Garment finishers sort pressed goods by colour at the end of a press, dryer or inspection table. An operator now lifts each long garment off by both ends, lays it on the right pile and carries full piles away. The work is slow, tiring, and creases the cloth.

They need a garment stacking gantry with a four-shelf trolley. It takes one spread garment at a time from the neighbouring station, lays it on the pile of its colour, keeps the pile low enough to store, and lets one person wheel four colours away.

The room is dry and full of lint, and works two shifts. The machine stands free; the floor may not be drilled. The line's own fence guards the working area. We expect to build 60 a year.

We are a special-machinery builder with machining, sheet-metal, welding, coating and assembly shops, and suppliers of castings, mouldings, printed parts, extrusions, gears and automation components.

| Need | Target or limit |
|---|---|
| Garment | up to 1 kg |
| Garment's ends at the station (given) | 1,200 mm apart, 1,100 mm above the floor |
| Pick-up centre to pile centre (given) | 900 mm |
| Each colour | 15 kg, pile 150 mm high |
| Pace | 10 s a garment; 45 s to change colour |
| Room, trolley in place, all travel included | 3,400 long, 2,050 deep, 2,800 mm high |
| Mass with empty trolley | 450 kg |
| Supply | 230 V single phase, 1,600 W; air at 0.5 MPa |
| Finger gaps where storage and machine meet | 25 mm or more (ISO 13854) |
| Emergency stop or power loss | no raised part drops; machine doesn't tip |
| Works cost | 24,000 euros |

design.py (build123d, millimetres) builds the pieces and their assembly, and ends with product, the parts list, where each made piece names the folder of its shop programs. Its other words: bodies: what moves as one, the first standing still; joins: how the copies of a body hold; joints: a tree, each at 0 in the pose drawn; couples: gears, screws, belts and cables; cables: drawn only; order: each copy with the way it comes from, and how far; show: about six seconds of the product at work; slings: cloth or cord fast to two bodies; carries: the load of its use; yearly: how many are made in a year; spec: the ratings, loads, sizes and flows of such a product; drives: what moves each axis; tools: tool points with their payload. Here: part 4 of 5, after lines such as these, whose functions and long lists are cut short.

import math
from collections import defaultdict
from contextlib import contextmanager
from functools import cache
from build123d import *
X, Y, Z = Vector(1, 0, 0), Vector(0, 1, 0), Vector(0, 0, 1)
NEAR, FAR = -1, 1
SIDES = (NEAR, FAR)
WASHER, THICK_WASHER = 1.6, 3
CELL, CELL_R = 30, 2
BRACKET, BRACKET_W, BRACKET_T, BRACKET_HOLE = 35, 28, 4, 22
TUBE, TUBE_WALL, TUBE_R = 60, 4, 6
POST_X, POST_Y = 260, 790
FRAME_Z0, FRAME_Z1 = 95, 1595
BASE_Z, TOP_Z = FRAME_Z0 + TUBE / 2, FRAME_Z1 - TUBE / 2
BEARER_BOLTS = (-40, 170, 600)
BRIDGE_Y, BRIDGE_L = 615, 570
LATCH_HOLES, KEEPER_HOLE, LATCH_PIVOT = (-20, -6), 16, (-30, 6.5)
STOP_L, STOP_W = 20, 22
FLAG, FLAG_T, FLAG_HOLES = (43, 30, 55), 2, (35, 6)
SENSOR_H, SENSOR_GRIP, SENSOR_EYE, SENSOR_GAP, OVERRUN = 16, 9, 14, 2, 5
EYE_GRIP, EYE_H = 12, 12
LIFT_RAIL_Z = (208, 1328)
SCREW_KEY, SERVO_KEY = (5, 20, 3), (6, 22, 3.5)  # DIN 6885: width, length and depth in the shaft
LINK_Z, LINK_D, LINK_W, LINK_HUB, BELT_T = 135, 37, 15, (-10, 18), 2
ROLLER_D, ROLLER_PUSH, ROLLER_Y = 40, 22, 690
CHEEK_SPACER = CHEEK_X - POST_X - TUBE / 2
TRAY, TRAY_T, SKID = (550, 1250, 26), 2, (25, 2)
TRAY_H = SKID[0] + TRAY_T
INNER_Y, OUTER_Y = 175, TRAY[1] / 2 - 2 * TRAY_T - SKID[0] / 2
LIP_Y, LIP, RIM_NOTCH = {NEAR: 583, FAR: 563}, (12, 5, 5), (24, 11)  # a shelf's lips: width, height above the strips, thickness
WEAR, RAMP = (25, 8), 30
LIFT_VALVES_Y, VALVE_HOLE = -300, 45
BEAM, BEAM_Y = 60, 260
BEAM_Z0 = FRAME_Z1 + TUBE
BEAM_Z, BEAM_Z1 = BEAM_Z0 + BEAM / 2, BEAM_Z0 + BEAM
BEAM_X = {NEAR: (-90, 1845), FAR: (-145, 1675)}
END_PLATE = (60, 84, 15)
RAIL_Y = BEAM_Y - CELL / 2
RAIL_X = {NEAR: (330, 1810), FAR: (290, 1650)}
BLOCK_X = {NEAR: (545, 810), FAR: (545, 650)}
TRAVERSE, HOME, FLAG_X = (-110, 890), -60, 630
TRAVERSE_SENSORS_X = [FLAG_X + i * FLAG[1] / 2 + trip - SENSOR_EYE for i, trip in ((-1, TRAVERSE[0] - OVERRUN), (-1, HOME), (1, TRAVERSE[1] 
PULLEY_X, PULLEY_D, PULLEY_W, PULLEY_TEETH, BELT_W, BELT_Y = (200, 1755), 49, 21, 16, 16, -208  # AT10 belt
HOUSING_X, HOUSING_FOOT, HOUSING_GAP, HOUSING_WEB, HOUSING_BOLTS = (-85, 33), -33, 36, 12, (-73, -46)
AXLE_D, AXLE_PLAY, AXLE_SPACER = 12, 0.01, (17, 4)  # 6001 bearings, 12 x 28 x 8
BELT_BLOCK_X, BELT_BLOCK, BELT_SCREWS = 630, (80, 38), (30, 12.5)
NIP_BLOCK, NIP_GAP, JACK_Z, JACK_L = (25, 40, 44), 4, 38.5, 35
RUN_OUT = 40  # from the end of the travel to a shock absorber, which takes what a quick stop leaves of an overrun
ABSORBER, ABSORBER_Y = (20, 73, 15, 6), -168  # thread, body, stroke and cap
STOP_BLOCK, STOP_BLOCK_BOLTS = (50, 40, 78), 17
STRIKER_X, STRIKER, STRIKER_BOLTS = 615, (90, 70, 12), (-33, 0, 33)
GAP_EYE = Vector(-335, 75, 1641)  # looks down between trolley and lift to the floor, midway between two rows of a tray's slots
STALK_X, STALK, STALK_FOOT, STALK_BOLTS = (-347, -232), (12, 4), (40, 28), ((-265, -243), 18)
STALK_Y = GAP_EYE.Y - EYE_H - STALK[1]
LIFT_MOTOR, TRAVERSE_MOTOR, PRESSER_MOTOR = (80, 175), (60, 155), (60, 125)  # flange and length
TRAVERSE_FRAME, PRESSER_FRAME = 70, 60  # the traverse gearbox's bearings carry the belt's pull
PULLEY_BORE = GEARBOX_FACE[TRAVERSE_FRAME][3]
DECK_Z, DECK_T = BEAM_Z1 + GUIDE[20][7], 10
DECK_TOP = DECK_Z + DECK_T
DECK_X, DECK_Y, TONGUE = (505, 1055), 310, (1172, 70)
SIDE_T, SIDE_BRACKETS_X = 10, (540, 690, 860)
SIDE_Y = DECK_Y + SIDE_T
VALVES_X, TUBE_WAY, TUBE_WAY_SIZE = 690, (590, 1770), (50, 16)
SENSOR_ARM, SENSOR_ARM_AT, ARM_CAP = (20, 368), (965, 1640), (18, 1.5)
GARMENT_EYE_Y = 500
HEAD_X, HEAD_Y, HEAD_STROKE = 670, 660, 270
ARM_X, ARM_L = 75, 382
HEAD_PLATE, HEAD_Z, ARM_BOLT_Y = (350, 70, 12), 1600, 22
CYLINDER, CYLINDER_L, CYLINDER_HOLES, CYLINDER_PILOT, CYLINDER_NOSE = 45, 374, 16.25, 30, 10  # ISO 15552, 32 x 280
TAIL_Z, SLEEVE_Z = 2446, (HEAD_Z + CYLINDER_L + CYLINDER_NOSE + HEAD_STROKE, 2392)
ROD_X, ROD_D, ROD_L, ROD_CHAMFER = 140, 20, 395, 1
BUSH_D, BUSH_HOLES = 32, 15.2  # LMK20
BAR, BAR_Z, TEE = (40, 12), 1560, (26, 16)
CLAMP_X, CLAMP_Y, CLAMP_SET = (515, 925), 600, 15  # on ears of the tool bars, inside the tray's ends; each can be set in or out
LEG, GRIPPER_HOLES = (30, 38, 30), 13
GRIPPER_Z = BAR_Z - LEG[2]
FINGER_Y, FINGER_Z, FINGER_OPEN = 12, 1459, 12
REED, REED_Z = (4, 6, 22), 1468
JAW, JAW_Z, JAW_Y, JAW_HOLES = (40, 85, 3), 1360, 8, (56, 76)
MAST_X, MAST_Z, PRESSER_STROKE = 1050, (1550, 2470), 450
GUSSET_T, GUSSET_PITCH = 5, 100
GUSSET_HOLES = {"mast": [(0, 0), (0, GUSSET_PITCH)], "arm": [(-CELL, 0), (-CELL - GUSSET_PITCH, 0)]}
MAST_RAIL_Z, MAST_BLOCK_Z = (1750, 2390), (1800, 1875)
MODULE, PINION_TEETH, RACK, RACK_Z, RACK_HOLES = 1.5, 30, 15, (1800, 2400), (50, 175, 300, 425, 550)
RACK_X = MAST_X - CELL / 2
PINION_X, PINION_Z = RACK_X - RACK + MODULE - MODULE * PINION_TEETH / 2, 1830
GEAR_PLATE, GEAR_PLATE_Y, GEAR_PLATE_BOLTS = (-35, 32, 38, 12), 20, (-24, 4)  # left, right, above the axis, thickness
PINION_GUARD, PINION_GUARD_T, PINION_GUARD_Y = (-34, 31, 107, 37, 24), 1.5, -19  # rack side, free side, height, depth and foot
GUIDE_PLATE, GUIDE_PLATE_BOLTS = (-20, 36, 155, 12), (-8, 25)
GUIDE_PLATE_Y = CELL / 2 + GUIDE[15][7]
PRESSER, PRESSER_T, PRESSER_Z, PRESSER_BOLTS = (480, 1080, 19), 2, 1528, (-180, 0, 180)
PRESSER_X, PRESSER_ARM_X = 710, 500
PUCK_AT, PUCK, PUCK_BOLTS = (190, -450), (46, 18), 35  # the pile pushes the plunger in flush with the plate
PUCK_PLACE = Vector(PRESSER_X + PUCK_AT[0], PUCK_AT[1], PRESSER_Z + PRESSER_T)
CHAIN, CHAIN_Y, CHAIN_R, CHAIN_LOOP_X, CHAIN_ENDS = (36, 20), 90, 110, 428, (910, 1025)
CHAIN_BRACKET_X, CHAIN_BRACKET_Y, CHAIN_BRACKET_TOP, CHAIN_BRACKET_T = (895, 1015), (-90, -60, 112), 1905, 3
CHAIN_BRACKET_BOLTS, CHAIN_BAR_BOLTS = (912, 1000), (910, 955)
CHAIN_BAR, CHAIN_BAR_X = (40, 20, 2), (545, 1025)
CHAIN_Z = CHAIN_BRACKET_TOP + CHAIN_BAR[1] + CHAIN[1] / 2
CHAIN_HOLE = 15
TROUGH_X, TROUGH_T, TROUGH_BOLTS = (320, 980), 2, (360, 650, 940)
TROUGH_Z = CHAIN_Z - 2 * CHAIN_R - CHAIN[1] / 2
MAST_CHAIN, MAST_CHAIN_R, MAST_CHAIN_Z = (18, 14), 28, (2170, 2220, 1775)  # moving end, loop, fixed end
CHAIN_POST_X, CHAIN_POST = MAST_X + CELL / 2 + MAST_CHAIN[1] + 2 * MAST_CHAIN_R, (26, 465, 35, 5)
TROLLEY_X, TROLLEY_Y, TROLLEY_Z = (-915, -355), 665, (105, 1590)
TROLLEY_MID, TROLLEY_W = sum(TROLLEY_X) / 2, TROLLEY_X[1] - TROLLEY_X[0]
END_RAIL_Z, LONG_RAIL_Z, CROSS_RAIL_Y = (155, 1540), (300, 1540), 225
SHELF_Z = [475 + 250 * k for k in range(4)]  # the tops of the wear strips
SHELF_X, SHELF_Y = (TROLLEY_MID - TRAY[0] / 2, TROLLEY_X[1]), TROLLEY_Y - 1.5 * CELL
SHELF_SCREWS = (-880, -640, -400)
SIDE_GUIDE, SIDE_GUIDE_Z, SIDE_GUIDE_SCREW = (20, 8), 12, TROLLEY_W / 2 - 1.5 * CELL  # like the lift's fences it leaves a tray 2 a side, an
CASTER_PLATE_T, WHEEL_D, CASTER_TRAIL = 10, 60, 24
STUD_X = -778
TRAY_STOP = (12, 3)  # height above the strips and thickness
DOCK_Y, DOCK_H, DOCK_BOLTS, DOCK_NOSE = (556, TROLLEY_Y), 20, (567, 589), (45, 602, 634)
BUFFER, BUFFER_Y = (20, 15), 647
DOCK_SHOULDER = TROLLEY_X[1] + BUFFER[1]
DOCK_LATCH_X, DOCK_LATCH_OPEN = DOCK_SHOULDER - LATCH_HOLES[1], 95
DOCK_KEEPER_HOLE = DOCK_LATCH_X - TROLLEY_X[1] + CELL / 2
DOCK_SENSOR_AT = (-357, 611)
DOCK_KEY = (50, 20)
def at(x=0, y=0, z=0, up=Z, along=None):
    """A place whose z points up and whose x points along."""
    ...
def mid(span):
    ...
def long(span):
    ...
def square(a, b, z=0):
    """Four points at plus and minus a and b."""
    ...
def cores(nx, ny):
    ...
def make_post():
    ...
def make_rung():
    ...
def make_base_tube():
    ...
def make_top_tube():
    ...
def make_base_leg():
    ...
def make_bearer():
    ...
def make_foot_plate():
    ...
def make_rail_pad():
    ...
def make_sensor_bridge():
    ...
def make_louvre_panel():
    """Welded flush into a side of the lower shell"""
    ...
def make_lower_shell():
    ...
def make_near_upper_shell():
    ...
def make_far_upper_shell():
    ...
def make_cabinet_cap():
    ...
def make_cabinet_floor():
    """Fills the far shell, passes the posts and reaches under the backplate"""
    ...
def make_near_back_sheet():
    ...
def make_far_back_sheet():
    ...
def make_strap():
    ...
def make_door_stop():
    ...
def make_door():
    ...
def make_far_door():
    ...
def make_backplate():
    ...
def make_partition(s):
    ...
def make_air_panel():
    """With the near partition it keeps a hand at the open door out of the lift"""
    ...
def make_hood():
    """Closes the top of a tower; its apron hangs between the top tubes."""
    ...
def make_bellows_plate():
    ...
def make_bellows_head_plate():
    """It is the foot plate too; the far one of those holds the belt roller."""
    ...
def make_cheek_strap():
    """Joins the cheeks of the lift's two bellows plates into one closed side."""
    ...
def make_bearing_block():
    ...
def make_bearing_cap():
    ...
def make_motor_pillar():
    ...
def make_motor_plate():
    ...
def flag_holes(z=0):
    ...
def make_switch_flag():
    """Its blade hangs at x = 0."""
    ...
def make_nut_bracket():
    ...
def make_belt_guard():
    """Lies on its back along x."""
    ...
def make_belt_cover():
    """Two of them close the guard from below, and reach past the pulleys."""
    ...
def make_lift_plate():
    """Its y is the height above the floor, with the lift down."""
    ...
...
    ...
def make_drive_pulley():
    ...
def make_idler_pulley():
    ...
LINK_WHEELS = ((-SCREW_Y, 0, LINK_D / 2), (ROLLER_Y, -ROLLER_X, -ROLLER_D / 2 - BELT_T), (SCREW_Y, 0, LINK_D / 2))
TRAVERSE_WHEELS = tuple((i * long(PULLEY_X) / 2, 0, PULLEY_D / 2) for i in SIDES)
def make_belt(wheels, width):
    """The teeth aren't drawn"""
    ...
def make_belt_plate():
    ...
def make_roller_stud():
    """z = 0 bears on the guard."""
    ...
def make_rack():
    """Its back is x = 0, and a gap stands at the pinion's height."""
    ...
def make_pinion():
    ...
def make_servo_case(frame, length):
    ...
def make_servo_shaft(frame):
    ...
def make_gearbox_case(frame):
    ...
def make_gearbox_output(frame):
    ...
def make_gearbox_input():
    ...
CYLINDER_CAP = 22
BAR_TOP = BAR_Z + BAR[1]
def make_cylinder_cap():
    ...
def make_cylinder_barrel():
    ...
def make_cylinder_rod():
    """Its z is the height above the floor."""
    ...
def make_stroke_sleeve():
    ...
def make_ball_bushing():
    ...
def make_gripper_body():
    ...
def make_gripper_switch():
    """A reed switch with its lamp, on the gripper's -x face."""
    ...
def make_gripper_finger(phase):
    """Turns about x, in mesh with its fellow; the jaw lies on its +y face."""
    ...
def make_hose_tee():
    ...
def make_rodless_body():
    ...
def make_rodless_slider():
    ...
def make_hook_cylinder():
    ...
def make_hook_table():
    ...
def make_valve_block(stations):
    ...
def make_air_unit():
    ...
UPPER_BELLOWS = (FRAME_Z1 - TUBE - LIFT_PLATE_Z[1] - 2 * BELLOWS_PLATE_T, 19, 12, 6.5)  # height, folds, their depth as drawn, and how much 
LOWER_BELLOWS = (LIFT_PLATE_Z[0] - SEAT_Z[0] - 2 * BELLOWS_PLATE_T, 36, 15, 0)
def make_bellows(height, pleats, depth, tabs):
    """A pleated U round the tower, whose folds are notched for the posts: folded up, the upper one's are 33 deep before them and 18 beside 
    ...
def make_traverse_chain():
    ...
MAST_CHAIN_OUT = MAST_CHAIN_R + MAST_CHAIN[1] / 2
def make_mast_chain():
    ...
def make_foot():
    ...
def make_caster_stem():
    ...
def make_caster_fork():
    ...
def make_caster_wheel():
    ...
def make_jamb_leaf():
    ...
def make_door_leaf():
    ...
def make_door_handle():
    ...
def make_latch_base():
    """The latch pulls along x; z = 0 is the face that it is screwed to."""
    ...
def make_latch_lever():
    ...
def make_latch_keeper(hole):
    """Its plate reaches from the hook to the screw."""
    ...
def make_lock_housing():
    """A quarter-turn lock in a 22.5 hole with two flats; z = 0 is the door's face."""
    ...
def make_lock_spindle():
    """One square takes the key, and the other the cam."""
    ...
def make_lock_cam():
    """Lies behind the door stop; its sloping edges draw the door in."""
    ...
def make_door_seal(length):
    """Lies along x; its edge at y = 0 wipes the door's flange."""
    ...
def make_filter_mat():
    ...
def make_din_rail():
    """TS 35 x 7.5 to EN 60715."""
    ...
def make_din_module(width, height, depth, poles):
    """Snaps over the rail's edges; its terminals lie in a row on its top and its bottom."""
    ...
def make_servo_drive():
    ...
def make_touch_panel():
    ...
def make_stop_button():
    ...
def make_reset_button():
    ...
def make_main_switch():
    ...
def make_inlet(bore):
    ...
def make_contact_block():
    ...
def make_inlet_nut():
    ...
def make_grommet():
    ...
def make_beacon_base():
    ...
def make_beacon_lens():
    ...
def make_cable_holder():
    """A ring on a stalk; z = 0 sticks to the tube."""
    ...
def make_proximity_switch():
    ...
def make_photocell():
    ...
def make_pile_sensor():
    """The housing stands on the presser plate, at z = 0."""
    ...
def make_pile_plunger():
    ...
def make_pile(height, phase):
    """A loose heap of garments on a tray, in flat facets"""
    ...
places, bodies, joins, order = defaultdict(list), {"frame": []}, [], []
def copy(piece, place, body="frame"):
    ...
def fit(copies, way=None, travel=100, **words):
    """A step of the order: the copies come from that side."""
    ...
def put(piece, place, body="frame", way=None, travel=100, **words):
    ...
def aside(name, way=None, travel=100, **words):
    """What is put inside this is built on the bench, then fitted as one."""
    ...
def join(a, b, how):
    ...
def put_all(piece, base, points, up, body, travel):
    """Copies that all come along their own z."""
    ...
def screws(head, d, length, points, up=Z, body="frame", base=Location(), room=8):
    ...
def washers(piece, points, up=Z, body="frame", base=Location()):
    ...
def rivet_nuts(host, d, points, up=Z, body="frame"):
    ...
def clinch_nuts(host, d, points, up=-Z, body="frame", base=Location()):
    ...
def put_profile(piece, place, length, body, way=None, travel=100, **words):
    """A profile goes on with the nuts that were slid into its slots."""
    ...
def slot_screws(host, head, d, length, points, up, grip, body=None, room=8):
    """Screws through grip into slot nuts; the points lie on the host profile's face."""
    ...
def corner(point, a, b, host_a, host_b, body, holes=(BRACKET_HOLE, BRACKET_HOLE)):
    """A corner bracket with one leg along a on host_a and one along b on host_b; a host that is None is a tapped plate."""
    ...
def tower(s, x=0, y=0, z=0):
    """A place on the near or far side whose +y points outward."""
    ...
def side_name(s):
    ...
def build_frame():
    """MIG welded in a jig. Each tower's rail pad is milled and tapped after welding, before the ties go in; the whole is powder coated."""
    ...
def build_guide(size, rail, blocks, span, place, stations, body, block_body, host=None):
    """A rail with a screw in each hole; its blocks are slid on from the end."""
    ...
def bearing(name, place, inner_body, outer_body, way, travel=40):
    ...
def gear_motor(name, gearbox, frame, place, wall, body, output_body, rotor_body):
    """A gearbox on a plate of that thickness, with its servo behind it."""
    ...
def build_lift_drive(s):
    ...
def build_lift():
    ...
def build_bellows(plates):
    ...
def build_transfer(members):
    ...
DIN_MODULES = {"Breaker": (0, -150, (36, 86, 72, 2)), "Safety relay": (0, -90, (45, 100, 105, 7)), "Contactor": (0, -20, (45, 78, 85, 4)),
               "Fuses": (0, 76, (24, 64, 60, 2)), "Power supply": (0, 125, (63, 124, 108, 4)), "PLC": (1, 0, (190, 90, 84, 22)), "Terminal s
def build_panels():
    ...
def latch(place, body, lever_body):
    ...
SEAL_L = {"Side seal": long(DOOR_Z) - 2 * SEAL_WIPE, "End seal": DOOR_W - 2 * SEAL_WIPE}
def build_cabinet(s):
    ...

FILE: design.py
def build_gantry():
    bridge = put_profile("Sensor bridge", at(0, BRIDGE_Y, FRAME_Z1 + CELL, X), BRIDGE_L, "frame", Z)
    slot_screws(bridge, "Cap", 6, 12, [(i * POST_X, BRIDGE_Y, FRAME_Z1) for i in SIDES], -Z, TUBE_WALL, room=70)
    join(put("Bridge cap", at(-BRIDGE_L / 2, BRIDGE_Y, FRAME_Z1 + CELL, -X), way=-X, travel=20), bridge, "press")
    eye = (0, BRIDGE_Y - CELL / 2, FRAME_Z1 + CELL / 2)
    put("Photocell", at(*eye, up=-Y), way=-Y, travel=20)
    slot_screws(bridge, "Cap", 4, 20, [eye], -Y, EYE_GRIP)
    beams = {}
    for s in SIDES:
        name, span = side_name(s).title(), BEAM_X[s]
        beam = beams[s] = put_profile(f"{name} beam", at(mid(span), s * BEAM_Y, BEAM_Z, X), long(span), "frame", Z)
        bolts = [(x, s * BEAM_Y + i * CELL / 2, BEAM_Z0) for x in BEARER_BOLTS for i in SIDES]
        slot_screws(beam, "Cap", 6, 12, bolts, -Z, TUBE_WALL, room=150)
        end = at(span[0], s * BEAM_Y, BEAM_Z, -X, -Y)
        put("End plate", end, way=-X, travel=30)
        screws("Sunk", 8, 35, [(*p, END_PLATE[2]) for p in END_PLATE_HOLES], base=end)
        join(put("Beam cap", at(span[1], s * BEAM_Y, BEAM_Z, X), way=X, travel=20), beam, "press")
        build_guide(20, f"{name} rail", "Traverse guide block", RAIL_X[s], Pos(RAIL_X[s][0], s * RAIL_Y, BEAM_Z1), BLOCK_X[s], "frame", "carriage", beam)
        for i, x in zip(SIDES, RAIL_X[s]):  # they keep the blocks on the rail; the shock absorbers stop the carriage before them
            spot = (x + i * STOP_L / 2, s * RAIL_Y, BEAM_Z1)
            put("Rail stop", Pos(spot), way=Z, travel=30)
            slot_screws(beam, "Cap", 5, 16, [spot], Z, 9)
    outer = BEAM_Y + BEAM / 2
    for x in TRAVERSE_SENSORS_X:
        spot = (x, outer, BEAM_Z + CELL / 2)
        put("Proximity switch", at(*spot, up=Y), way=Y, travel=30)
        slot_screws(beams[FAR], "Cap", 5, 16, [spot], Y, SENSOR_GRIP)
    put("Sensor stalk", Pos(0, STALK_Y, FRAME_Z1), way=Z, travel=30)
    screws("Button", 5, 16, [(x, STALK_Y + STALK_BOLTS[1], FRAME_Z1 + STALK[1]) for x in STALK_BOLTS[0]])
    eye = at(*(GAP_EYE - Y * EYE_H), up=Y, along=-X)
    put("Gap sensor", eye, way=Y, travel=20)
    screws("Cap", 4, 16, [(0, 0, EYE_GRIP)], base=eye)
    with aside("chain trough", -Y, 60):
        clinch_nuts(put("Chain trough", Pos(0, 0, TROUGH_Z)), 4, [(CHAIN_ENDS[0] - CHAIN_HOLE, CHAIN_Y, TROUGH_Z - TROUGH_T)])
    slot_screws(beams[FAR], "Button", 5, 10, [(x, BEAM_Y - BEAM / 2, BEAM_Z - CELL / 2) for x in TROUGH_BOLTS], -Y, TROUGH_T)
    face = BEAM / 2 - BEAM_Y
    with aside("traverse drive", Z):
        put("Drive housing", at(PULLEY_X[0], face, BEAM_Z, Y))
        gear_motor("Traverse", "Traverse gearbox", TRAVERSE_FRAME, at(PULLEY_X[0], face + HOUSING_T, BEAM_Z, -Y), HOUSING_WEB, "frame", "drive pulley", "traverse rotor")
        put("Drive pulley", at(PULLEY_X[0], BELT_Y, BEAM_Z, -Y), "drive pulley", -Y, 50)
        screws("Set", 5, 8, [(PULLEY_X[0], BELT_Y, BEAM_Z + key_top(SCREW_KEY, PULLEY_BORE) + 8)], Z, "drive pulley")
    with aside("idler", Z):
        hub, t = at(PULLEY_X[1], BELT_Y, BEAM_Z, Y), AXLE_SPACER[1]
        pulley = put("Idler pulley", hub, "idler")
        join(bearing("Idler bearing", hub * Pos(0, 0, -8 - t / 2), "frame", "idler", -Y)[1], pulley, "press")
        put("Idler axle", hub * Pos(0, 0, -8 - t / 2), way=-Y, travel=50)
        put("Idler spacer", hub * Pos(0, 0, -t / 2), way=Y, travel=40)
        join(bearing("Idler bearing", hub * Pos(0, 0, t / 2), "frame", "idler", Y)[1], pulley, "press")
        put("Idler spacer", hub * Pos(0, 0, t / 2 + 8), way=Y, travel=40)
        put("Idler housing", at(PULLEY_X[1], face, BEAM_Z, Y, -X), way=Y)
        washers("Thick washer M6", [(PULLEY_X[1], face + HOUSING_T, BEAM_Z)], Y)
        screws("Cap", 6, 16, [(PULLEY_X[1], face + HOUSING_T + THICK_WASHER, BEAM_Z)], Y)
    put("Traverse belt", at(mid(PULLEY_X), BELT_Y, BEAM_Z, Y), in_place="wound")
    for i, x in zip(SIDES, PULLEY_X):
        slot_screws(beams[NEAR], "Cap", 6, 50, [(x - i * u, face, BEAM_Z + v) for u, v in HOUSING_HOLES], Y, HOUSING_T - 6)
        nip = x - i * (HOUSING_X[1] + NIP_GAP + NIP_BLOCK[0] / 2)
        put("Nip block", at(nip, face, BEAM_Z, Y), way=Y, travel=60)
        slot_screws(beams[NEAR], "Cap", 5, 50, [(nip, face, BEAM_Z + j * CELL / 2) for j in SIDES], Y, NIP_BLOCK[2])
    # It jacks the loosened idler along the slots to stretch the belt by 0.1%
    with aside("jack screw", -X, 45):
        jack = at(PULLEY_X[1] - HOUSING_X[1], face + JACK_Z, BEAM_Z, -X)
        put("Jack screw", jack * Pos(0, 0, JACK_L))
        put("Nut M5", jack * Pos(0, 0, NIP_GAP + NIP_BLOCK[0]), way=X, travel=40)
    for i, end in zip(SIDES, TRAVERSE):
        nose = at(STRIKER_X + end + i * (STRIKER[0] / 2 + RUN_OUT + sum(ABSORBER[2:])), ABSORBER_Y, BEAM_Z, X * -i, Z)
        x = nose.position.X + i * (NUT[20][1] + STOP_BLOCK[0] / 2)
        with aside(f"end stop {i + 1}", Y, 100):
            put("Stop block", at(x, face, BEAM_Z, Y))
            put("Shock absorber", nose, way=X * -i)
            put("Thin nut M20", nose * Pos(0, 0, -NUT[20][1]), way=X * -i, travel=40)
        slot_screws(beams[NEAR], "Cap", 6, 85, [(x + u, face, BEAM_Z + v) for u, v in STOP_BLOCK_HOLES], Y, STOP_BLOCK[2])


FINGERS = ("Gripper finger", "Gripper counter finger")


def clamp_name(s, i):
    return f"{side_name(s)} {'left' if i < 0 else 'right'} clamp"


def clamp_at(s, i, z=0):
    return Vector(CLAMP_X[i > 0], s * CLAMP_Y, z)


def finger_name(s, i, j):
    return f"{clamp_name(s, i)} {'outer' if j == s else 'inner'} finger"


def build_clamp(s, i):
    head, place = f"{side_name(s)} head", Pos(clamp_at(s, i))
    fingers = {j: (place * at(along=X * j), finger_name(s, i, j)) for j in SIDES}
    with aside(clamp_name(s, i), -Z, 40):
        fit([copy("Gripper", place * Pos(0, 0, GRIPPER_Z), head), copy("Gripper switch", place * Pos(-LEG[0] / 2, 0, REED_Z), head),
             *(copy(piece, f * Pos(0, FINGER_Y, FINGER_Z), body) for piece, (f, body) in zip(FINGERS, fingers.values()))])
        put("Clamp leg", place * Pos(0, 0, GRIPPER_Z), head, Z, 20)
        screws("Cap", 4, 30, [(0, j * GRIPPER_HOLES, BAR_Z - 6) for j in SIDES], Z, head, place)
        for j, (f, body) in fingers.items():
            with aside(f"jaw of {body}", Y * j, 20):
                jaw = put("Jaw", f * at(0, JAW_Y + JAW[2], JAW_Z, -Y), body)
                join(put("Jaw pad", f * at(0, JAW_Y, JAW_Z, -Y), body, Y * -j, 20), jaw, "glue")
            screws("Button", 3, 8, [(0, JAW_Y + JAW[2], JAW_Z + z) for z in JAW_HOLES], Y, body, f)
    washers("Washer M8", [(0, 0, BAR_TOP)], Z, head, place)
    screws("Cap", 8, 30, [(0, 0, BAR_TOP + WASHER)], Z, head, place)


def build_head(s, arms):
    head, place, under = f"{side_name(s)} head", tower(-s, HEAD_X, -HEAD_Y), HEAD_Z - HEAD_PLATE[2]
    with aside(f"{head} cylinder", Y * s, 120):
        put("Head plate", place * Pos(0, 0, under), "carriage")
        fit([copy("Cylinder foot", place * Pos(0, 0, HEAD_Z), "carriage"), copy("Cylinder barrel", place * Pos(0, 0, HEAD_Z + CYLINDER_CAP), "carriage"),
             copy("Cylinder cap", place * at(0, 0, HEAD_Z + CYLINDER_L, -Z, -X), "carriage"), copy("Cylinder rod", place, head),
             copy("Stroke sleeve", place * Pos(0, 0, SLEEVE_Z[0]), head)], Z, 70)
        put("Thin nut M12", place * Pos(0, 0, SLEEVE_Z[1]), head, Z, 70)  # locks the sleeve where it is set
        screws("Cap", 6, 25, square(CYLINDER_HOLES, CYLINDER_HOLES, under), -Z, "carriage", place)
        for i in SIDES:
            put("Ball bushing", place * Pos(i * ROD_X, 0, under), "carriage", -Z, 50)
            screws("Cap", 5, 20, [(i * ROD_X + u, v, under - 8) for u, v, _ in square(BUSH_HOLES, BUSH_HOLES)], -Z, "carriage", place)
    for i, arm in zip(SIDES, arms):
        slot_screws(arm, "Cap", 6, 20, [(HEAD_X + i * ARM_X, s * HEAD_Y + j * ARM_BOLT_Y, HEAD_Z) for j in SIDES], -Z, HEAD_PLATE[2])
    put_all("Guide rod", place, [(i * ROD_X, 0, BAR_TOP) for i in SIDES], Z, head, 80)
    put("Tool bar", at(HEAD_X, s * HEAD_Y, BAR_Z + (s + 1) * BAR[1] / 2, Z * -s), head, -Z, 40)
    screws("Cap", 8, 25, [(i * ROD_X, 0, BAR_Z) for i in SIDES], -Z, head, place)
    put("Hose tee", place * at(0, -BAR[0] / 2, BAR_Z + BAR[1] / 2, -Y), head, Y * s, 20)
    put_all("Rod nut", place, [(0, 0, BAR_Z)], -Z, head, 25)
    for i in SIDES:
        build_clamp(s, i)


def build_presser():
    with aside("mast", Z, 400):
        mast = put_profile("Mast", Pos(MAST_X, 0, mid(MAST_Z)), long(MAST_Z), "presser")
        put("Rack", Pos(RACK_X, 0, RACK_Z[0]), "presser", -X, 30)
        slot_screws(mast, "Cap", 4, 12, [(RACK_X, 0, RACK_Z[0] + z) for z in RACK_HOLES], -X, RACK - 9)
        build_guide(15, "Mast rail", "Mast guide block", MAST_RAIL_Z, at(MAST_X, CELL / 2, MAST_RAIL_Z[0], Y, Z), MAST_BLOCK_Z, "presser", "carriage", mast)
        for j, z in zip(SIDES, MAST_RAIL_Z):
            spot = (MAST_X, CELL / 2, z + j * STOP_L / 2)
            put("Rail stop", at(*spot, Y, Z), "presser", Y, 30)
            slot_screws(mast, "Cap", 5, 16, [spot], Y, 9)
        join(put("End cap", Pos(MAST_X, 0, MAST_Z[1]), "presser", Z, 20), mast, "press")
        put("Guide plate", at(MAST_X, GUIDE_PLATE_Y + GUIDE_PLATE[3], DECK_TOP, -Y), "carriage", Y, 20)
        screws("Cap", 4, 16, [(MAST_X + x, GUIDE_PLATE_Y + GUIDE_PLATE[3], z) for x, z in MAST_BLOCK_HOLES], Y, "carriage")
    with aside("presser drive", -X, 60):
        flange = at(PINION_X, GEAR_PLATE_Y + GEAR_PLATE[3], PINION_Z, -Y)
        put("Gear plate", flange, "carriage")
        gear_motor("Presser", "Gearbox", PRESSER_FRAME, flange, GEAR_PLATE[3], "carriage", "pinion", "presser rotor")
        put("Pinion", at(PINION_X, 0, PINION_Z, -Y), "pinion", -Y, 40)
        screws("Set", 5, 8, [(PINION_X, 13, PINION_Z + 17)], Z, "pinion")
    screws("Cap", 6, 25, [(*p, DECK_Z) for p in PLATE_BOLTS], -Z, "carriage")
    put("Pinion guard", at(PINION_X, PINION_GUARD_Y, DECK_TOP, Y, -X), "carriage", -Y, 50)
    screws("Button", 4, 8, [(*p, DECK_TOP + PINION_GUARD_T) for p in GUARD_BOLTS], Z, "carriage")
    with aside("mast chain on its post", X):
        put("Chain post", Pos(CHAIN_POST_X, 0, DECK_TOP), "carriage")
        put("Mast chain", at(CHAIN_POST_X - MAST_CHAIN_OUT, 0, MAST_CHAIN_Z[1], Y, -Z), "carriage", -X)
        screws("Button", 4, 8, [(CHAIN_POST_X - 3, 0, MAST_CHAIN_Z[2] + CHAIN_HOLE)], -X, "carriage", room=80)
    screws("Cap", 5, 12, [(CHAIN_POST_BOLT, 0, DECK_TOP + CHAIN_POST[3])], Z, "carriage")
    slot_screws(mast, "Button", 4, 10, [(MAST_X + CELL / 2, 0, MAST_CHAIN_Z[0] + CHAIN_HOLE)], X, 3, room=80)
    return mast


def build_carriage():
    arms = {}
    with aside("carriage", Z, 300):
        put("Deck", Pos(0, 0, DECK_Z), "carriage")
        flag = at(FLAG_X, DECK_Y, DECK_Z - FLAG_T, along=Y)
        put("Switch flag", flag, "carriage", -Z, 20)
        screws("Button", 4, 8, flag_holes(), -Z, "carriage", flag)
        put("Belt block", Pos(BELT_BLOCK_X, BELT_Y, BELT_TOP), "carriage", -Z, 30)
        screws("Cap", 6, 25, [(BELT_BLOCK_X + i * 15, BELT_Y, DECK_TOP) for i in SIDES], Z, "carriage")
        for s in SIDES:
            out, (x, z) = Y * s, SENSOR_ARM_AT
            put("Side plate", at(0, s * (DECK_Y + SIDE_T / 2) + SIDE_T / 2, 0, -Y), "carriage", out, 30)
            for u in SIDE_BRACKETS_X:
                corner((u, s * DECK_Y, DECK_TOP), -out, Z, None, None, "carriage")
            arms[s] = []
            for u in (HEAD_X - ARM_X, HEAD_X + ARM_X):
                arm = put_profile("Head arm", at(u, s * (SIDE_Y + ARM_L / 2), HEAD_Z + CELL / 2, out), ARM_L, "carriage", out, 30)
                screws("Button", 8, 30, [(u, s * DECK_Y, HEAD_Z + CELL / 2)], -out, "carriage")
                corner((u, s * SIDE_Y, HEAD_Z + CELL), out, Z, arm, None, "carriage")
                join(put("End cap", at(u, s * (SIDE_Y + ARM_L), HEAD_Z + CELL / 2, out), "carriage", out, 20), arm, "press")
                arms[s].append(arm)
            arm = put("Sensor arm", at(x, s * SIDE_Y, z, out), "carriage", out, 30)
            screws("Button", 6, 25, [(x, s * DECK_Y, z)], -out, "carriage")
            join(put("Arm cap", at(x, s * (SIDE_Y + SENSOR_ARM[1]), z, out), "carriage", out, 30), arm, "press")
            eye = at(x + SENSOR_ARM[0] / 2, s * GARMENT_EYE_Y, z, X)
            put("Photocell", eye, "carriage", X, 20)
            screws("Cap", 4, 20, [(0, 0, EYE_GRIP)], Z, "carriage", eye)
        mast = build_presser()
        put("Carriage valves", Pos(VALVES_X, 0, DECK_TOP), "carriage", Z)
        screws("Cap", 5, 20, [(VALVES_X + i * VALVE_HOLE, 0, DECK_TOP + 12) for i in SIDES], Z, "carriage")
        with aside("chain support", Z, 170):
            z = CHAIN_BRACKET_TOP + CHAIN_BAR[1] / 2
            bar = put("Chain bar", Pos(0, CHAIN_Y, z), "carriage")
            rivet_nuts(bar, 4, [(x, CHAIN_Y, CHAIN_BRACKET_TOP) for x in CHAIN_BAR_BOLTS], -Z, "carriage")
            rivet_nuts(bar, 4, [(CHAIN_ENDS[1] - CHAIN_HOLE, CHAIN_Y, z + CHAIN_BAR[1] / 2)], Z, "carriage")
            for i, x in zip(SIDES, CHAIN_BAR_X):
                join(put("Bar plug", at(x, CHAIN_Y, z, X * i), "carriage", X * i, 20), bar, "press")
            put("Chain bracket", Pos(0, 0, DECK_TOP), "carriage", -Z, 30)
            screws("Button", 4, 12, [(x, CHAIN_Y, CHAIN_BRACKET_TOP - CHAIN_BRACKET_T) for x in CHAIN_BAR_BOLTS], -Z, "carriage")
        screws("Cap", 5, 12, [(x, CHAIN_FOOT_Y, DECK_TOP + CHAIN_BRACKET_T) for x in CHAIN_BRACKET_BOLTS], Z, "carriage")
    screws("Cap", 5, 16, [(*p, DECK_TOP) for p in BLOCK_HOLES], Z, "carriage")
    grip = Pos(BELT_BLOCK_X, BELT_Y, BELT_TOP - BELT_T)
    put("Belt plate", grip, "carriage", path=[[0, 50, 0], [0, 0, -150]])
    screws("Cap", 5, 20, square(*BELT_SCREWS, -8), -Z, "carriage", grip, room=120)
    put("Striker", at(STRIKER_X, ABSORBER_Y + STRIKER[2] / 2, DECK_Z, -Y), "carriage", -Z, 80)
    screws("Cap", 6, 25, [(STRIKER_X + x, ABSORBER_Y, DECK_TOP) for x in STRIKER_BOLTS], Z, "carriage")
    put("Traverse chain", at(CHAIN_LOOP_X, CHAIN_Y, CHAIN_Z - CHAIN_R, -Y), in_place="threaded")
    screws("Button", 4, 8, [(CHAIN_ENDS[0] - CHAIN_HOLE, CHAIN_Y, TROUGH_Z + 3)], room=25)
    screws("Button", 4, 12, [(CHAIN_ENDS[1] - CHAIN_HOLE, CHAIN_Y, CHAIN_Z - CHAIN[1] / 2 + 3)], Z, "carriage", room=25)
    arm_z = MAST_Z[0] + CELL / 2
    arm = put_profile("Presser arm", at((PRESSER_ARM_X + RACK_X) / 2, 0, arm_z, X), RACK_X - PRESSER_ARM_X, "presser", -Z)
    for s in SIDES:
        put("Gusset", at(MAST_X, s * CELL / 2 + (s + 1) * GUSSET_T / 2, arm_z, -Y), "presser", Y * s, 30)
        for host, holes in ((mast, GUSSET_HOLES["mast"]), (arm, GUSSET_HOLES["arm"])):
            slot_screws(host, "Button", 6, 12, [(MAST_X + u, s * CELL / 2, arm_z + v) for u, v in holes], Y * s, GUSSET_T)
    put_all("Presser spacer", Pos(PRESSER_X, 0, MAST_Z[0]), [(x, 0, 0) for x in PRESSER_BOLTS], -Z, "presser", 40)
    with aside("presser plate", -Z):
        put("Presser plate", Pos(PRESSER_X, 0, PRESSER_Z), "presser")
        fit([copy("Pile sensor", Pos(PUCK_PLACE), "presser"), copy("Pile plunger", Pos(PUCK_PLACE), "pile plunger")], Z, 40)
        screws("Button", 4, 10, [(i * PUCK_BOLTS, 0, -PRESSER_T) for i in SIDES], -Z, "presser", Pos(PUCK_PLACE))
    slot_screws(arm, "Button", 6, 30, [(PRESSER_X + x, 0, MAST_Z[0]) for x in PRESSER_BOLTS], -Z, MAST_Z[0] - PRESSER_Z)
    for s in SIDES:
        build_head(s, arms[s])


def dock_latch_place(s):
    return at(DOCK_LATCH_X, s * TROLLEY_Y, BASE_Z, Y * s, -X)


def caster_points():
    return [(TROLLEY_MID + i * (TROLLEY_W / 2 - CELL), s * (TROLLEY_Y - CELL / 2)) for s in SIDES for i in SIDES]


PILES = {"Orange pile": (135, 0), "Yellow pile": (135, 1), "Red pile": (95, 2), "White pile": (75, 3)}


def build_shelf(s, z, posts):
    """One side of a shelf; the posts are the rear and the front one."""
    inward, face, top = Y * -s, s * (TROLLEY_Y - CELL), z - WEAR[1]
    rear, middle, front = ((x, s * SHELF_Y, top - CELL / 2) for x in (SHELF_X[0], mid(SHELF_X), SHELF_X[1]))
    rail = put_profile("Shelf rail", at(*middle, up=X), TROLLEY_W, "trolley", inward, 50)
    for i, post in zip(SIDES, posts):
        corner((TROLLEY_MID + i * SIDE_GUIDE_SCREW, face, top - CELL), inward, -Z, rail, post, "trolley", (CELL / 2, BRACKET_HOLE))
    put("Shelf strip", Pos(0, s * SHELF_Y, top), "trolley", Z, 30)
    slot_screws(rail, "Sunk", 5, 14, [(x, s * SHELF_Y, top) for x in SHELF_SCREWS], Z, WEAR[1] - 0.5)
    put("Side guide", at(TROLLEY_MID, face, z + SIDE_GUIDE_Z, inward), "trolley", inward, 50)
    for i, post in zip(SIDES, posts):
        slot_screws(post, "Sunk", 5, 14, [(TROLLEY_MID + i * SIDE_GUIDE_SCREW, face, z + SIDE_GUIDE_Z)], inward, SIDE_GUIDE[1] - 0.5)
    put("Tray stop", at(*rear, up=-X, along=-Y), "trolley", -X, 20)
    screws("Button", 8, 20, [Vector(rear) - X * TRAY_STOP[1]], -X, "trolley")
    put(f"{side_name(s).title()} lip", at(*(Vector(front) + X * (s + 1) * LIP[2] / 2), up=X * -s, along=inward), "trolley", X, 20)
    screws("Sunk", 8, 25, [Vector(front) + X * LIP[2]], X, "trolley")


def build_trolley():
    for s in SIDES:
        put("Dock block", at(0, 0, BASE_Z, Z * s), way=-X)
        screws("Cap", 6, 65, [(DOCK_SHOULDER, s * y, BASE_Z) for y in DOCK_BOLTS], -X)
        put("Dock buffer", at(DOCK_SHOULDER, s * BUFFER_Y, BASE_Z, -X), way=-X, travel=30)
    sensor = at(*DOCK_SENSOR_AT, BASE_Z + DOCK_H / 2, along=Y)
    put("Dock switch", sensor, way=Z, travel=30)
    screws("Cap", 5, 16, [(0, 0, SENSOR_GRIP)], base=sensor)
    inside, post_y = TROLLEY_Y - CELL, TROLLEY_Y - CELL / 2
    across = lambda i, inset: TROLLEY_MID + i * (TROLLEY_W / 2 - inset)
    posts, longs = {}, {}
    with aside("trolley", -X, 700):
        for s in SIDES:
            with aside(f"{side_name(s)} end of the trolley", Y if s == FAR else None):
                post = lambda i, way: put_profile("Trolley post", Pos(across(i, CELL), s * post_y, mid(TROLLEY_Z)), long(TROLLEY_Z), "trolley", way)
                posts[s, -1] = post(-1, None)
                rails = [put_profile("End rail", at(TROLLEY_MID, s * post_y, z, X), TROLLEY_W, "trolley", X) for z in END_RAIL_Z]
                posts[s, 1] = post(1, X)
                for rail, z in zip(rails, END_RAIL_Z):
                    for i in SIDES:
                        for j in SIDES:
                            corner((across(i, 2 * CELL), s * post_y, z + j * CELL / 2), X * -i, Z * j, rail, posts[s, i], "trolley")
                for z in SHELF_Z:
                    build_shelf(s, z, [posts[s, i] for i in SIDES])
                keeper = dock_latch_place(s)
                put("Dock keeper", keeper, "trolley", Y * s, 20)
                slot_screws(posts[s, 1], "Button", 4, 8, [(keeper * Pos(DOCK_KEEPER_HOLE, 0, 0)).position], Y * s, 2)
                if s == NEAR:
                    key = at(across(-1, CELL), -inside, BASE_Z, Y)
                    put("Dock key", key, "trolley", Y, 30)
                    washers("Thick washer M6", [(*p, DOCK_KEY[1]) for p in cores(2, 1)], Z, "trolley", key)
                    slot_screws(posts[s, -1], "Button", 6, 30, [(key * Pos(*p, 0)).position for p in cores(2, 1)], Y, DOCK_KEY[1] + THICK_WASHER)
                    stud = (STUD_X, -post_y, END_RAIL_Z[0] + CELL / 2)  # takes the clip of an anti-static lead
                    put("Earth disc", Pos(stud), "trolley", Z, 20)
                    slot_screws(rails[0], "Cap", 6, 16, [stud], Z, 8)
            if s == NEAR:
                for i in SIDES:
                    for z in LONG_RAIL_Z:
                        longs[i, z] = put_profile("Long rail", at(across(i, CELL / 2), 0, z, Y), 2 * inside, "trolley", Y)
        for (i, z), rail in longs.items():
            for s in SIDES:
                for j in SIDES:
                    corner((across(i, CELL / 2), s * inside, z + j * CELL / 2), Y * -s, Z * j, rail, posts[s, i], "trolley")
        z = LONG_RAIL_Z[0]
        for s in SIDES:
            rail = put_profile("Cross rail", at(TROLLEY_MID, s * CROSS_RAIL_Y, z, X), TROLLEY_W, "trolley", Z)
            for i in SIDES:
                corner((across(i, CELL), s * (CROSS_RAIL_Y + CELL / 2), z), X * -i, Y * s, rail, longs[i, z], "trolley")
        for k, (x, y) in enumerate(caster_points(), 1):
            plate = at(x, y, TROLLEY_Z[0], -Z)
            put("Caster plate", plate, "trolley", -Z, 20)
            screws("Sunk", 8, 25, [(*p, CASTER_PLATE_T) for p in cores(2, 1)], Z, "trolley", plate)
            fit([copy("Caster stem", Pos(x, y, 0), "trolley"), copy("Caster fork", Pos(x, y, 0), f"caster {k}"),
                 copy("Caster wheel", at(x - CASTER_TRAIL, y, WHEEL_D / 2, Y), f"wheel {k}")], -Z, 30)
        for k, z in enumerate(SHELF_Z, 1):
            with aside(f"tray {k}", path=[[0, 0, LIP[1] + 1], [600, 0, 0]]):
                tray = put("Tray", at(TROLLEY_MID, 0, z + TRAY_H, -Z), f"tray {k}")
                for y in (-OUTER_Y, -INNER_Y, INNER_Y, OUTER_Y):
                    join(put("Tray skid", Pos(TROLLEY_MID, y, z + SKID[0] / 2), f"tray {k}", -Z, 40), tray, "weld")
    for s in SIDES:
        latch(dock_latch_place(s), "frame", f"{side_name(s)} dock latch")
        screws("Button", 4, 8, [(x, 0, 2) for x in LATCH_HOLES], base=dock_latch_place(s))
    for k, (z, pile) in enumerate(zip(SHELF_Z, PILES), 1):
        join(put(pile, Pos(TROLLEY_MID, 0, z + TRAY_H), f"tray {k}", -X, 600), f"Tray-{k}", "rests")


def build():
    build_frame()
    for s in SIDES:
        build_lift_drive(s)
    plates, members = build_lift()
    build_panels()
    for s in SIDES:
        build_cabinet(s)
    build_bellows(plates)
    build_transfer(members)
    build_gantry()
    build_carriage()
    build_trolley()


build()

if __name__ == "__main__":
    assembly = Compound(children=[
        *[place * make_post() for place in places["Post"]],  # Post
        *[place * make_rung() for place in places["Rung"]],  # Rung
        *[place * make_foot_plate() for place in places["Foot plate"]],  # Foot plate
        *[place * make_rail_pad() for place in places["Rail pad"]],  # Rail pad
        *[place * make_base_tube() for place in places["Base tube"]],  # Base tube
        *[place * make_top_tube() for place in places["Top tube"]],  # Top tube
        *[place * make_base_leg() for place in places["Base leg"]],  # Base leg
        *[place * make_bearer() for place in places["Bearer"]],  # Bearer
        *[place * make_tube_plug(TUBE, TUBE, TUBE_WALL, TUBE_R) for place in places["Tube plug"]],  # Tube plug
        *[place * make_cable_holder() for place in places["Cable holder"]],  # Cable holder
        *[place * make_earth_stud() for place in places["Earth stud"]],  # Earth stud
        *[place * make_washer(4.3, 9, 1) for place in places["Earth lug"]],  # Earth lug
        *[place * make_foot() for place in places["Foot"]],  # Foot
        *[place * make_guide_rail(25, LIFT_RAIL_Z) for place in places["Lift rail"]],  # Lift rail
        *[place * make_guide_block(25) for place in places["Lift guide block"]],  # Lift guide block
        *[place * make_rail_stop() for place in places["Rail stop"]],  # Rail stop
        *[place * make_bearing_block() for place in places["Bearing block"]],  # Bearing block
        *[place * make_ball_screw() for place in places["Ball screw"]],  # Ball screw
        *[place * make_ball_nut() for place in places["Ball nut"]],  # Ball nut
        *[place * make_nut_bracket() for place in places["Nut bracket"]],  # Nut bracket
        *[place * make_bearing_ring(17, 24.4, 12) for place in places["Floating bearing inner ring"]],  # Floating bearing inner ring
        *[place * make_bearing_ring(24.9, 40, 12) for place in places["Floating bearing outer ring"]],  # Floating bearing outer ring
        *[place * make_bearing_ring(17, 24.4, 12) for place in places["Thrust bearing inner ring"]],  # Thrust bearing inner ring
        *[place * make_bearing_ring(24.9, 40, 12) for place in places["Thrust bearing outer ring"]],  # Thrust bearing outer ring
        *[place * make_bearing_cap() for place in places["Bearing cap"]],  # Bearing cap
        *[place * make_lock_nut() for place in places["Lock nut"]],  # Lock nut
        *[place * make_shaft_key() for place in places["Shaft key"]],  # Shaft key
        *[place * make_link_pulley() for place in places["Link pulley"]],  # Link pulley
        *[place * make_washer(5.5, 22, THICK_WASHER) for place in places["End washer"]],  # End washer
        *[place * make_proximity_switch() for place in places["Proximity switch"]],  # Proximity switch
        *[place * make_switch_flag() for place in places["Switch flag"]],  # Switch flag
        *[place * make_coupling() for place in places["Coupling"]],  # Coupling
        *[place * make_motor_pillar() for place in places["Motor pillar"]],  # Motor pillar
        *[place * make_motor_plate() for place in places["Motor plate"]],  # Motor plate
        *[place * make_servo_case(*LIFT_MOTOR) for place in places["Lift servo"]],  # Lift servo
        *[place * make_servo_shaft(80) for place in places["Lift servo shaft"]],  # Lift servo shaft
        *[place * make_belt(LINK_WHEELS, LINK_W) for place in places["Link belt"]],  # Link belt
        *[place * make_belt_guard() for place in places["Belt guard"]],  # Belt guard
        *[place * make_roller_stud() for place in places["Belt roller stud"]],  # Belt roller stud
        *[place * make_bearing_ring(8.06, ROLLER_D, 15.8) for place in places["Belt roller"]],  # Belt roller
        *[place * make_bellows_plate() for place in places["Bellows plate"]],  # Bellows plate
        *[place * make_bellows_head_plate() for place in places["Bellows head plate"]],  # Bellows head plate
        *[place * make_bellows_head_plate() for place in places["Bellows foot plate"]],  # Bellows foot plate
        *[place * make_washer(5.3, 10, CHEEK_SPACER) for place in places["Cheek spacer"]],  # Cheek spacer
        *[place * make_cheek_strap() for place in places["Cheek strap"]],  # Cheek strap
        *[place * make_lift_plate() for place in places["Lift plate"]],  # Lift plate
        *[place * make_belt_cover() for place in places["Belt cover"]],  # Belt cover
        *[place * make_left_member() for place in places["Left member"]],  # Left member
        *[place * make_right_member() for place in places["Right member"]],  # Right member
        *[place * make_shoulder_screw() for place in places["Shoulder screw"]],  # Shoulder screw
        *[place * make_air_panel() for place in places["Air panel"]],  # Air panel
        *[place * make_backplate() for place in places["Backplate"]],  # Backplate
        *[place * make_partition(NEAR) for place in places["Near partition"]],  # Near partition
        *[place * make_partition(FAR) for place in places["Partition"]],  # Partition
        *[place * make_air_unit() for place in places["Air unit"]],  # Air unit
        *[place * make_din_rail() for place in places["DIN rail"]],  # DIN rail
        *[place * make_din_module(*DIN_MODULES["Breaker"][2]) for place in places["Breaker"]],  # Breaker
        *[place * make_din_module(*DIN_MODULES["Safety relay"][2]) for place in places["Safety relay"]],  # Safety relay
        *[place * make_din_module(*DIN_MODULES["Contactor"][2]) for place in places["Contactor"]],  # Contactor
        *[place * make_din_module(*DIN_MODULES["Fuses"][2]) for place in places["Fuses"]],  # Fuses
        *[place * make_din_module(*DIN_MODULES["Power supply"][2]) for place in places["Power supply"]],  # Power supply
        *[place * make_din_module(*DIN_MODULES["PLC"][2]) for place in places["PLC"]],  # PLC
        *[place * make_din_module(*DIN_MODULES["Terminal strip"][2]) for place in places["Terminal strip"]],  # Terminal strip
        *[place * make_servo_drive() for place in places["Lift drive"]],  # Lift drive
        *[place * make_servo_drive() for place in places["Traverse drive"]],  # Traverse drive

        *[place * make_servo_drive() for place in places["Presser drive"]],  # Presser drive
        *[place * make_hood() for place in places["Hood"]],  # Hood
        *[place * make_grommet() for place in places["Grommet"]],  # Grommet
        *[place * make_beacon_base() for place in places["Beacon base"]],  # Beacon base
        *[place * make_beacon_lens() for place in places["Beacon lens"]],  # Beacon lens
        *[place * make_lower_shell() for place in places["Lower shell"]],  # Lower shell
        *[place * make_louvre_panel() for place in places["Louvre panel"]],  # Louvre panel
        *[place * make_near_upper_shell() for place in places["Near upper shell"]],  # Near upper shell
        *[place * make_near_back_sheet() for place in places["Near back sheet"]],  # Near back sheet
        *[place * make_cabinet_cap() for place in places["Cabinet cap"]],  # Cabinet cap
        *[place * make_strap() for place in places["Strap"]],  # Strap
        *[place * make_door_stop() for place in places["Door stop"]],  # Door stop
        *[place * make_latch_keeper(KEEPER_HOLE) for place in places["Latch keeper"]],  # Latch keeper
        *[place * make_door() for place in places["Door"]],  # Door
        *[place * make_jamb_leaf() for place in places["Jamb leaf"]],  # Jamb leaf
        *[place * make_door_leaf() for place in places["Door leaf"]],  # Door leaf
        *[place * make_door_handle() for place in places["Door handle"]],  # Door handle
        *[place * make_latch_base() for place in places["Latch base"]],  # Latch base
        *[place * make_latch_lever() for place in places["Latch lever"]],  # Latch lever
        *[place * make_inlet(8) for place in places["Air inlet"]],  # Air inlet
        *[place * make_inlet_nut() for place in places["Inlet nut"]],  # Inlet nut
        *[place * make_far_upper_shell() for place in places["Far upper shell"]],  # Far upper shell
        *[place * make_far_back_sheet() for place in places["Far back sheet"]],  # Far back sheet
        *[place * make_cabinet_floor() for place in places["Cabinet floor"]],  # Cabinet floor
        *[place * make_filter_mat() for place in places["Filter mat"]],  # Filter mat
        *[place * make_door_seal(SEAL_L["Side seal"]) for place in places["Side seal"]],  # Side seal
        *[place * make_door_seal(SEAL_L["End seal"]) for place in places["End seal"]],  # End seal
        *[place * make_far_door() for place in places["Far door"]],  # Far door
        *[place * make_lock_housing() for place in places["Lock housing"]],  # Lock housing
        *[place * make_lock_spindle() for place in places["Lock spindle"]],  # Lock spindle
        *[place * make_lock_cam() for place in places["Lock cam"]],  # Lock cam
        *[place * make_inlet(9) for place in places["Mains gland"]],  # Mains gland
        *[place * make_stop_button() for place in places["Stop button"]],  # Stop button
        *[place * make_contact_block() for place in places["Stop contacts"]],  # Stop contacts
        *[place * make_reset_button() for place in places["Reset button"]],  # Reset button
        *[place * make_contact_block() for place in places["Reset contacts"]],  # Reset contacts
        *[place * make_main_switch() for place in places["Main switch"]],  # Main switch
        *[place * make_contact_block() for place in places["Switch contacts"]],  # Switch contacts
        *[place * make_touch_panel() for place in places["Touch panel"]],  # Touch panel
        *[place * make_bellows(*UPPER_BELLOWS) for place in places["Upper bellows"]],  # Upper bellows
        *[place * make_bellows(*LOWER_BELLOWS) for place in places["Lower bellows"]],  # Lower bellows
        *[place * make_inner_runner() for place in places["Inner runner"]],  # Inner runner
        *[place * make_inner_strip() for place in places["Inner strip"]],  # Inner strip
        *[place * make_outer_runner() for place in places["Outer runner"]],  # Outer runner
        *[place * make_outer_strip() for place in places["Outer strip"]],  # Outer strip
        *[place * make_tray_clip() for place in places["Tray clip"]],  # Tray clip
        *[place * make_rodless_body() for place in places["Rodless cylinder"]],  # Rodless cylinder
        *[place * make_rodless_slider() for place in places["Rodless slider"]],  # Rodless slider
        *[place * make_hook_bracket() for place in places["Hook bracket"]],  # Hook bracket
        *[place * make_hook_plate() for place in places["Hook plate"]],  # Hook plate
        *[place * make_hook_cylinder() for place in places["Hook cylinder"]],  # Hook cylinder
        *[place * make_hook_table() for place in places["Hook cylinder table"]],  # Hook cylinder table
        *[place * make_hook_bar() for place in places["Hook bar"]],  # Hook bar
        *[place * make_hook() for place in places["Hook"]],  # Hook
        *[place * make_valve_block(2) for place in places["Lift valves"]],  # Lift valves
        *[place * make_sensor_bridge() for place in places["Sensor bridge"]],  # Sensor bridge
        *[place * make_end_cap(1, 2) for place in places["Bridge cap"]],  # Bridge cap
        *[place * make_photocell() for place in places["Photocell"]],  # Photocell
        *[place * make_near_beam() for place in places["Near beam"]],  # Near beam
        *[place * make_end_plate() for place in places["End plate"]],  # End plate
        *[place * make_end_cap(2, 2) for place in places["Beam cap"]],  # Beam cap
        *[place * make_guide_rail(20, RAIL_X[NEAR]) for place in places["Near rail"]],  # Near rail
        *[place * make_guide_block(20) for place in places["Traverse guide block"]],  # Traverse guide block
        *[place * make_far_beam() for place in places["Far beam"]],  # Far beam
        *[place * make_guide_rail(20, RAIL_X[FAR]) for place in places["Far rail"]],  # Far rail
        *[place * make_sensor_stalk() for place in places["Sensor stalk"]],  # Sensor stalk
        *[place * make_photocell() for place in places["Gap sensor"]],  # Gap sensor
        *[place * make_chain_trough() for place in places["Chain trough"]],  # Chain trough
        *[place * make_drive_housing() for place in places["Drive housing"]],  # Drive housing
        *[place * make_gearbox_case(TRAVERSE_FRAME) for place in places["Traverse gearbox"]],  # Traverse gearbox
        *[place * make_gearbox_output(TRAVERSE_FRAME) for place in places["Traverse gearbox output"]],  # Traverse gearbox output
        *[place * make_gearbox_input() for place in places["Traverse gearbox input"]],  # Traverse gearbox input
        *[place * make_gearbox_case(PRESSER_FRAME) for place in places["Gearbox"]],  # Gearbox
        *[place * make_gearbox_output(PRESSER_FRAME) for place in places["Gearbox output"]],  # Gearbox output
        *[place * make_gearbox_input() for place in places["Gearbox input"]],  # Gearbox input
        *[place * make_servo_case(*TRAVERSE_MOTOR) for place in places["Traverse servo"]],  # Traverse servo
        *[place * make_servo_shaft(60) for place in places["Traverse servo shaft"]],  # Traverse servo shaft
        *[place * make_drive_pulley() for place in places["Drive pulley"]],  # Drive pulley
        *[place * make_idler_pulley() for place in places["Idler pulley"]],  # Idler pulley
        *[place * make_bearing_ring(12, 17.1, 8) for place in places["Idler bearing inner ring"]],  # Idler bearing inner ring
        *[place * make_bearing_ring(17.6, 28, 8) for place in places["Idler bearing outer ring"]],  # Idler bearing outer ring
        *[place * make_idler_axle() for place in places["Idler axle"]],  # Idler axle
        *[place * make_idler_spacer() for place in places["Idler spacer"]],  # Idler spacer
        *[place * make_idler_housing() for place in places["Idler housing"]],  # Idler housing
        *[place * make_belt(TRAVERSE_WHEELS, BELT_W) for place in places["Traverse belt"]],  # Traverse belt
        *[place * make_nip_block() for place in places["Nip block"]],  # Nip block
        *[place * make_jack_screw() for place in places["Jack screw"]],  # Jack screw
        *[place * make_stop_block() for place in places["Stop block"]],  # Stop block
        *[place * make_shock_absorber() for place in places["Shock absorber"]],  # Shock absorber
        *[place * make_striker() for place in places["Striker"]],  # Striker
        *[place * make_deck() for place in places["Deck"]],  # Deck
        *[place * make_belt_block() for place in places["Belt block"]],  # Belt block
        *[place * make_side_plate() for place in places["Side plate"]],  # Side plate
        *[place * make_corner_bracket() for place in places["Corner bracket"]],  # Corner bracket
        *[place * make_head_arm() for place in places["Head arm"]],  # Head arm
        *[place * make_end_cap() for place in places["End cap"]],  # End cap
        *[place * make_sensor_arm() for place in places["Sensor arm"]],  # Sensor arm
        *[place * make_arm_cap() for place in places["Arm cap"]],  # Arm cap
        *[place * make_mast() for place in places["Mast"]],  # Mast
        *[place * make_rack() for place in places["Rack"]],  # Rack
        *[place * make_guide_rail(15, MAST_RAIL_Z) for place in places["Mast rail"]],  # Mast rail
        *[place * make_guide_block(15) for place in places["Mast guide block"]],  # Mast guide block
        *[place * make_guide_plate() for place in places["Guide plate"]],  # Guide plate
        *[place * make_gear_plate() for place in places["Gear plate"]],  # Gear plate
        *[place * make_servo_case(*PRESSER_MOTOR) for place in places["Presser servo"]],  # Presser servo
        *[place * make_servo_shaft(60) for place in places["Presser servo shaft"]],  # Presser servo shaft
        *[place * make_pinion() for place in places["Pinion"]],  # Pinion
        *[place * make_pinion_guard() for place in places["Pinion guard"]],  # Pinion guard
        *[place * make_chain_post() for place in places["Chain post"]],  # Chain post
        *[place * make_mast_chain() for place in places["Mast chain"]],  # Mast chain
        *[place * make_valve_block(4) for place in places["Carriage valves"]],  # Carriage valves
        *[place * make_chain_bar() for place in places["Chain bar"]],  # Chain bar
        *[place * make_tube_plug(*CHAIN_BAR, 1) for place in places["Bar plug"]],  # Bar plug
        *[place * make_chain_bracket() for place in places["Chain bracket"]],  # Chain bracket
        *[place * make_belt_plate() for place in places["Belt plate"]],  # Belt plate
        *[place * make_traverse_chain() for place in places["Traverse chain"]],  # Traverse chain
        *[place * make_presser_arm() for place in places["Presser arm"]],  # Presser arm
        *[place * make_gusset() for place in places["Gusset"]],  # Gusset
        *[place * make_presser_spacer() for place in places["Presser spacer"]],  # Presser spacer
        *[place * make_presser_plate() for place in places["Presser plate"]],  # Presser plate
        *[place * make_pile_sensor() for place in places["Pile sensor"]],  # Pile sensor
        *[place * make_pile_plunger() for place in places["Pile plunger"]],  # Pile plunger
        *[place * make_head_plate() for place in places["Head plate"]],  # Head plate
        *[place * make_cylinder_cap() for place in places["Cylinder foot"]],  # Cylinder foot
        *[place * make_cylinder_barrel() for place in places["Cylinder barrel"]],  # Cylinder barrel
        *[place * make_cylinder_cap() for place in places["Cylinder cap"]],  # Cylinder cap
        *[place * make_cylinder_rod() for place in places["Cylinder rod"]],  # Cylinder rod
        *[place * make_stroke_sleeve() for place in places["Stroke sleeve"]],  # Stroke sleeve
        *[place * make_ball_bushing() for place in places["Ball bushing"]],  # Ball bushing
        *[place * make_guide_rod() for place in places["Guide rod"]],  # Guide rod
        *[place * make_tool_bar() for place in places["Tool bar"]],  # Tool bar
        *[place * make_hose_tee() for place in places["Hose tee"]],  # Hose tee
        *[place * make_rod_nut() for place in places["Rod nut"]],  # Rod nut
        *[place * make_gripper_body() for place in places["Gripper"]],  # Gripper
        *[place * make_gripper_switch() for place in places["Gripper switch"]],  # Gripper switch
        *[place * make_gripper_finger(0) for place in places["Gripper finger"]],  # Gripper finger
        *[place * make_gripper_finger(0.5) for place in places["Gripper counter finger"]],  # Gripper counter finger
        *[place * make_clamp_leg() for place in places["Clamp leg"]],  # Clamp leg
        *[place * make_jaw() for place in places["Jaw"]],  # Jaw
        *[place * make_jaw_pad() for place in places["Jaw pad"]],  # Jaw pad
        *[place * make_dock_block() for place in places["Dock block"]],  # Dock block
        *[place * make_dock_buffer() for place in places["Dock buffer"]],  # Dock buffer
        *[place * make_latch_keeper(DOCK_KEEPER_HOLE) for place in places["Dock keeper"]],  # Dock keeper
        *[place * make_dock_key() for place in places["Dock key"]],  # Dock key
        *[place * make_proximity_switch() for place in places["Dock switch"]],  # Dock switch
        *[place * make_trolley_post() for place in places["Trolley post"]],  # Trolley post
        *[place * make_end_rail() for place in places["End rail"]],  # End rail
        *[place * make_shelf_rail() for place in places["Shelf rail"]],  # Shelf rail
        *[place * make_shelf_strip() for place in places["Shelf strip"]],  # Shelf strip
        *[place * make_side_guide() for place in places["Side guide"]],  # Side guide
        *[place * make_near_lip() for place in places["Near lip"]],  # Near lip
        *[place * make_far_lip() for place in places["Far lip"]],  # Far lip
        *[place * make_tray_stop() for place in places["Tray stop"]],  # Tray stop
        *[place * make_washer(6.6, 36, 8) for place in places["Earth disc"]],  # Earth disc
        *[place * make_long_rail() for place in places["Long rail"]],  # Long rail
        *[place * make_cross_rail() for place in places["Cross rail"]],  # Cross rail
        *[place * make_caster_plate() for place in places["Caster plate"]],  # Caster plate
        *[place * make_caster_stem() for place in places["Caster stem"]],  # Caster stem
        *[place * make_caster_fork() for place in places["Caster fork"]],  # Caster fork
        *[place * make_caster_wheel() for place in places["Caster wheel"]],  # Caster wheel
        *[place * make_tray() for place in places["Tray"]],  # Tray
        *[place * make_tray_skid() for place in places["Tray skid"]],  # Tray skid
        *[place * make_pile(*PILES["Orange pile"]) for place in places["Orange pile"]],  # Orange pile
        *[place * make_pile(*PILES["Yellow pile"]) for place in places["Yellow pile"]],  # Yellow pile
        *[place * make_pile(*PILES["Red pile"]) for place in places["Red pile"]],  # Red pile
        *[place * make_pile(*PILES["White pile"]) for place in places["White pile"]],  # White pile
        *[place * make_clinch_nut(4) for place in places["Clinch nut M4"]],  # Clinch nut M4
        *[place * make_clinch_nut(5) for place in places["Clinch nut M5"]],  # Clinch nut M5
        *[place * make_nut(16) for place in places["Nut M16"]],  # Nut M16
        *[place * make_nut(12) for place in places["Thin nut M12"]],  # Thin nut M12
        *[place * make_nut(20) for place in places["Thin nut M20"]],  # Thin nut M20
        *[place * make_nut(4) for place in places["Nut M4"]],  # Nut M4
        *[place * make_nut(5) for place in places["Nut M5"]],  # Nut M5
        *[place * make_nut(6) for place in places["Nut M6"]],  # Nut M6
        *[place * make_rivet_nut(4) for place in places["Rivet nut M4"]],  # Rivet nut M4
        *[place * make_rivet_nut(5) for place in places["Rivet nut M5"]],  # Rivet nut M5
        *[place * make_rivet_nut(6) for place in places["Rivet nut M6"]],  # Rivet nut M6
        *[place * make_rivet_nut(8) for place in places["Rivet nut M8"]],  # Rivet nut M8
        *[place * make_slot_nut(4) for place in places["Slot nut M4"]],  # Slot nut M4
        *[place * make_slot_nut(5) for place in places["Slot nut M5"]],  # Slot nut M5
        *[place * make_slot_nut(6) for place in places["Slot nut M6"]],  # Slot nut M6
        *[place * make_washer(6.4, 17, THICK_WASHER) for place in places["Thick washer M6"]],  # Thick washer M6
        *[place * make_washer(4.3, 8, 0.5) for place in places["Toothed washer M4"]],  # Toothed washer M4
        *[place * make_washer(8.4, 16) for place in places["Washer M8"]],  # Washer M8
        *[place * make_screw("Button", 3, 8) for place in places["Button screw M3x8"]],  # Button screw M3x8
        *[place * make_screw("Button", 4, 6) for place in places["Button screw M4x6"]],  # Button screw M4x6
        *[place * make_screw("Button", 4, 8) for place in places["Button screw M4x8"]],  # Button screw M4x8
        *[place * make_screw("Button", 4, 10) for place in places["Button screw M4x10"]],  # Button screw M4x10
        *[place * make_screw("Button", 4, 12) for place in places["Button screw M4x12"]],  # Button screw M4x12
        *[place * make_screw("Button", 5, 8) for place in places["Button screw M5x8"]],  # Button screw M5x8
        *[place * make_screw("Button", 5, 10) for place in places["Button screw M5x10"]],  # Button screw M5x10
        *[place * make_screw("Button", 5, 12) for place in places["Button screw M5x12"]],  # Button screw M5x12
        *[place * make_screw("Button", 5, 16) for place in places["Button screw M5x16"]],  # Button screw M5x16
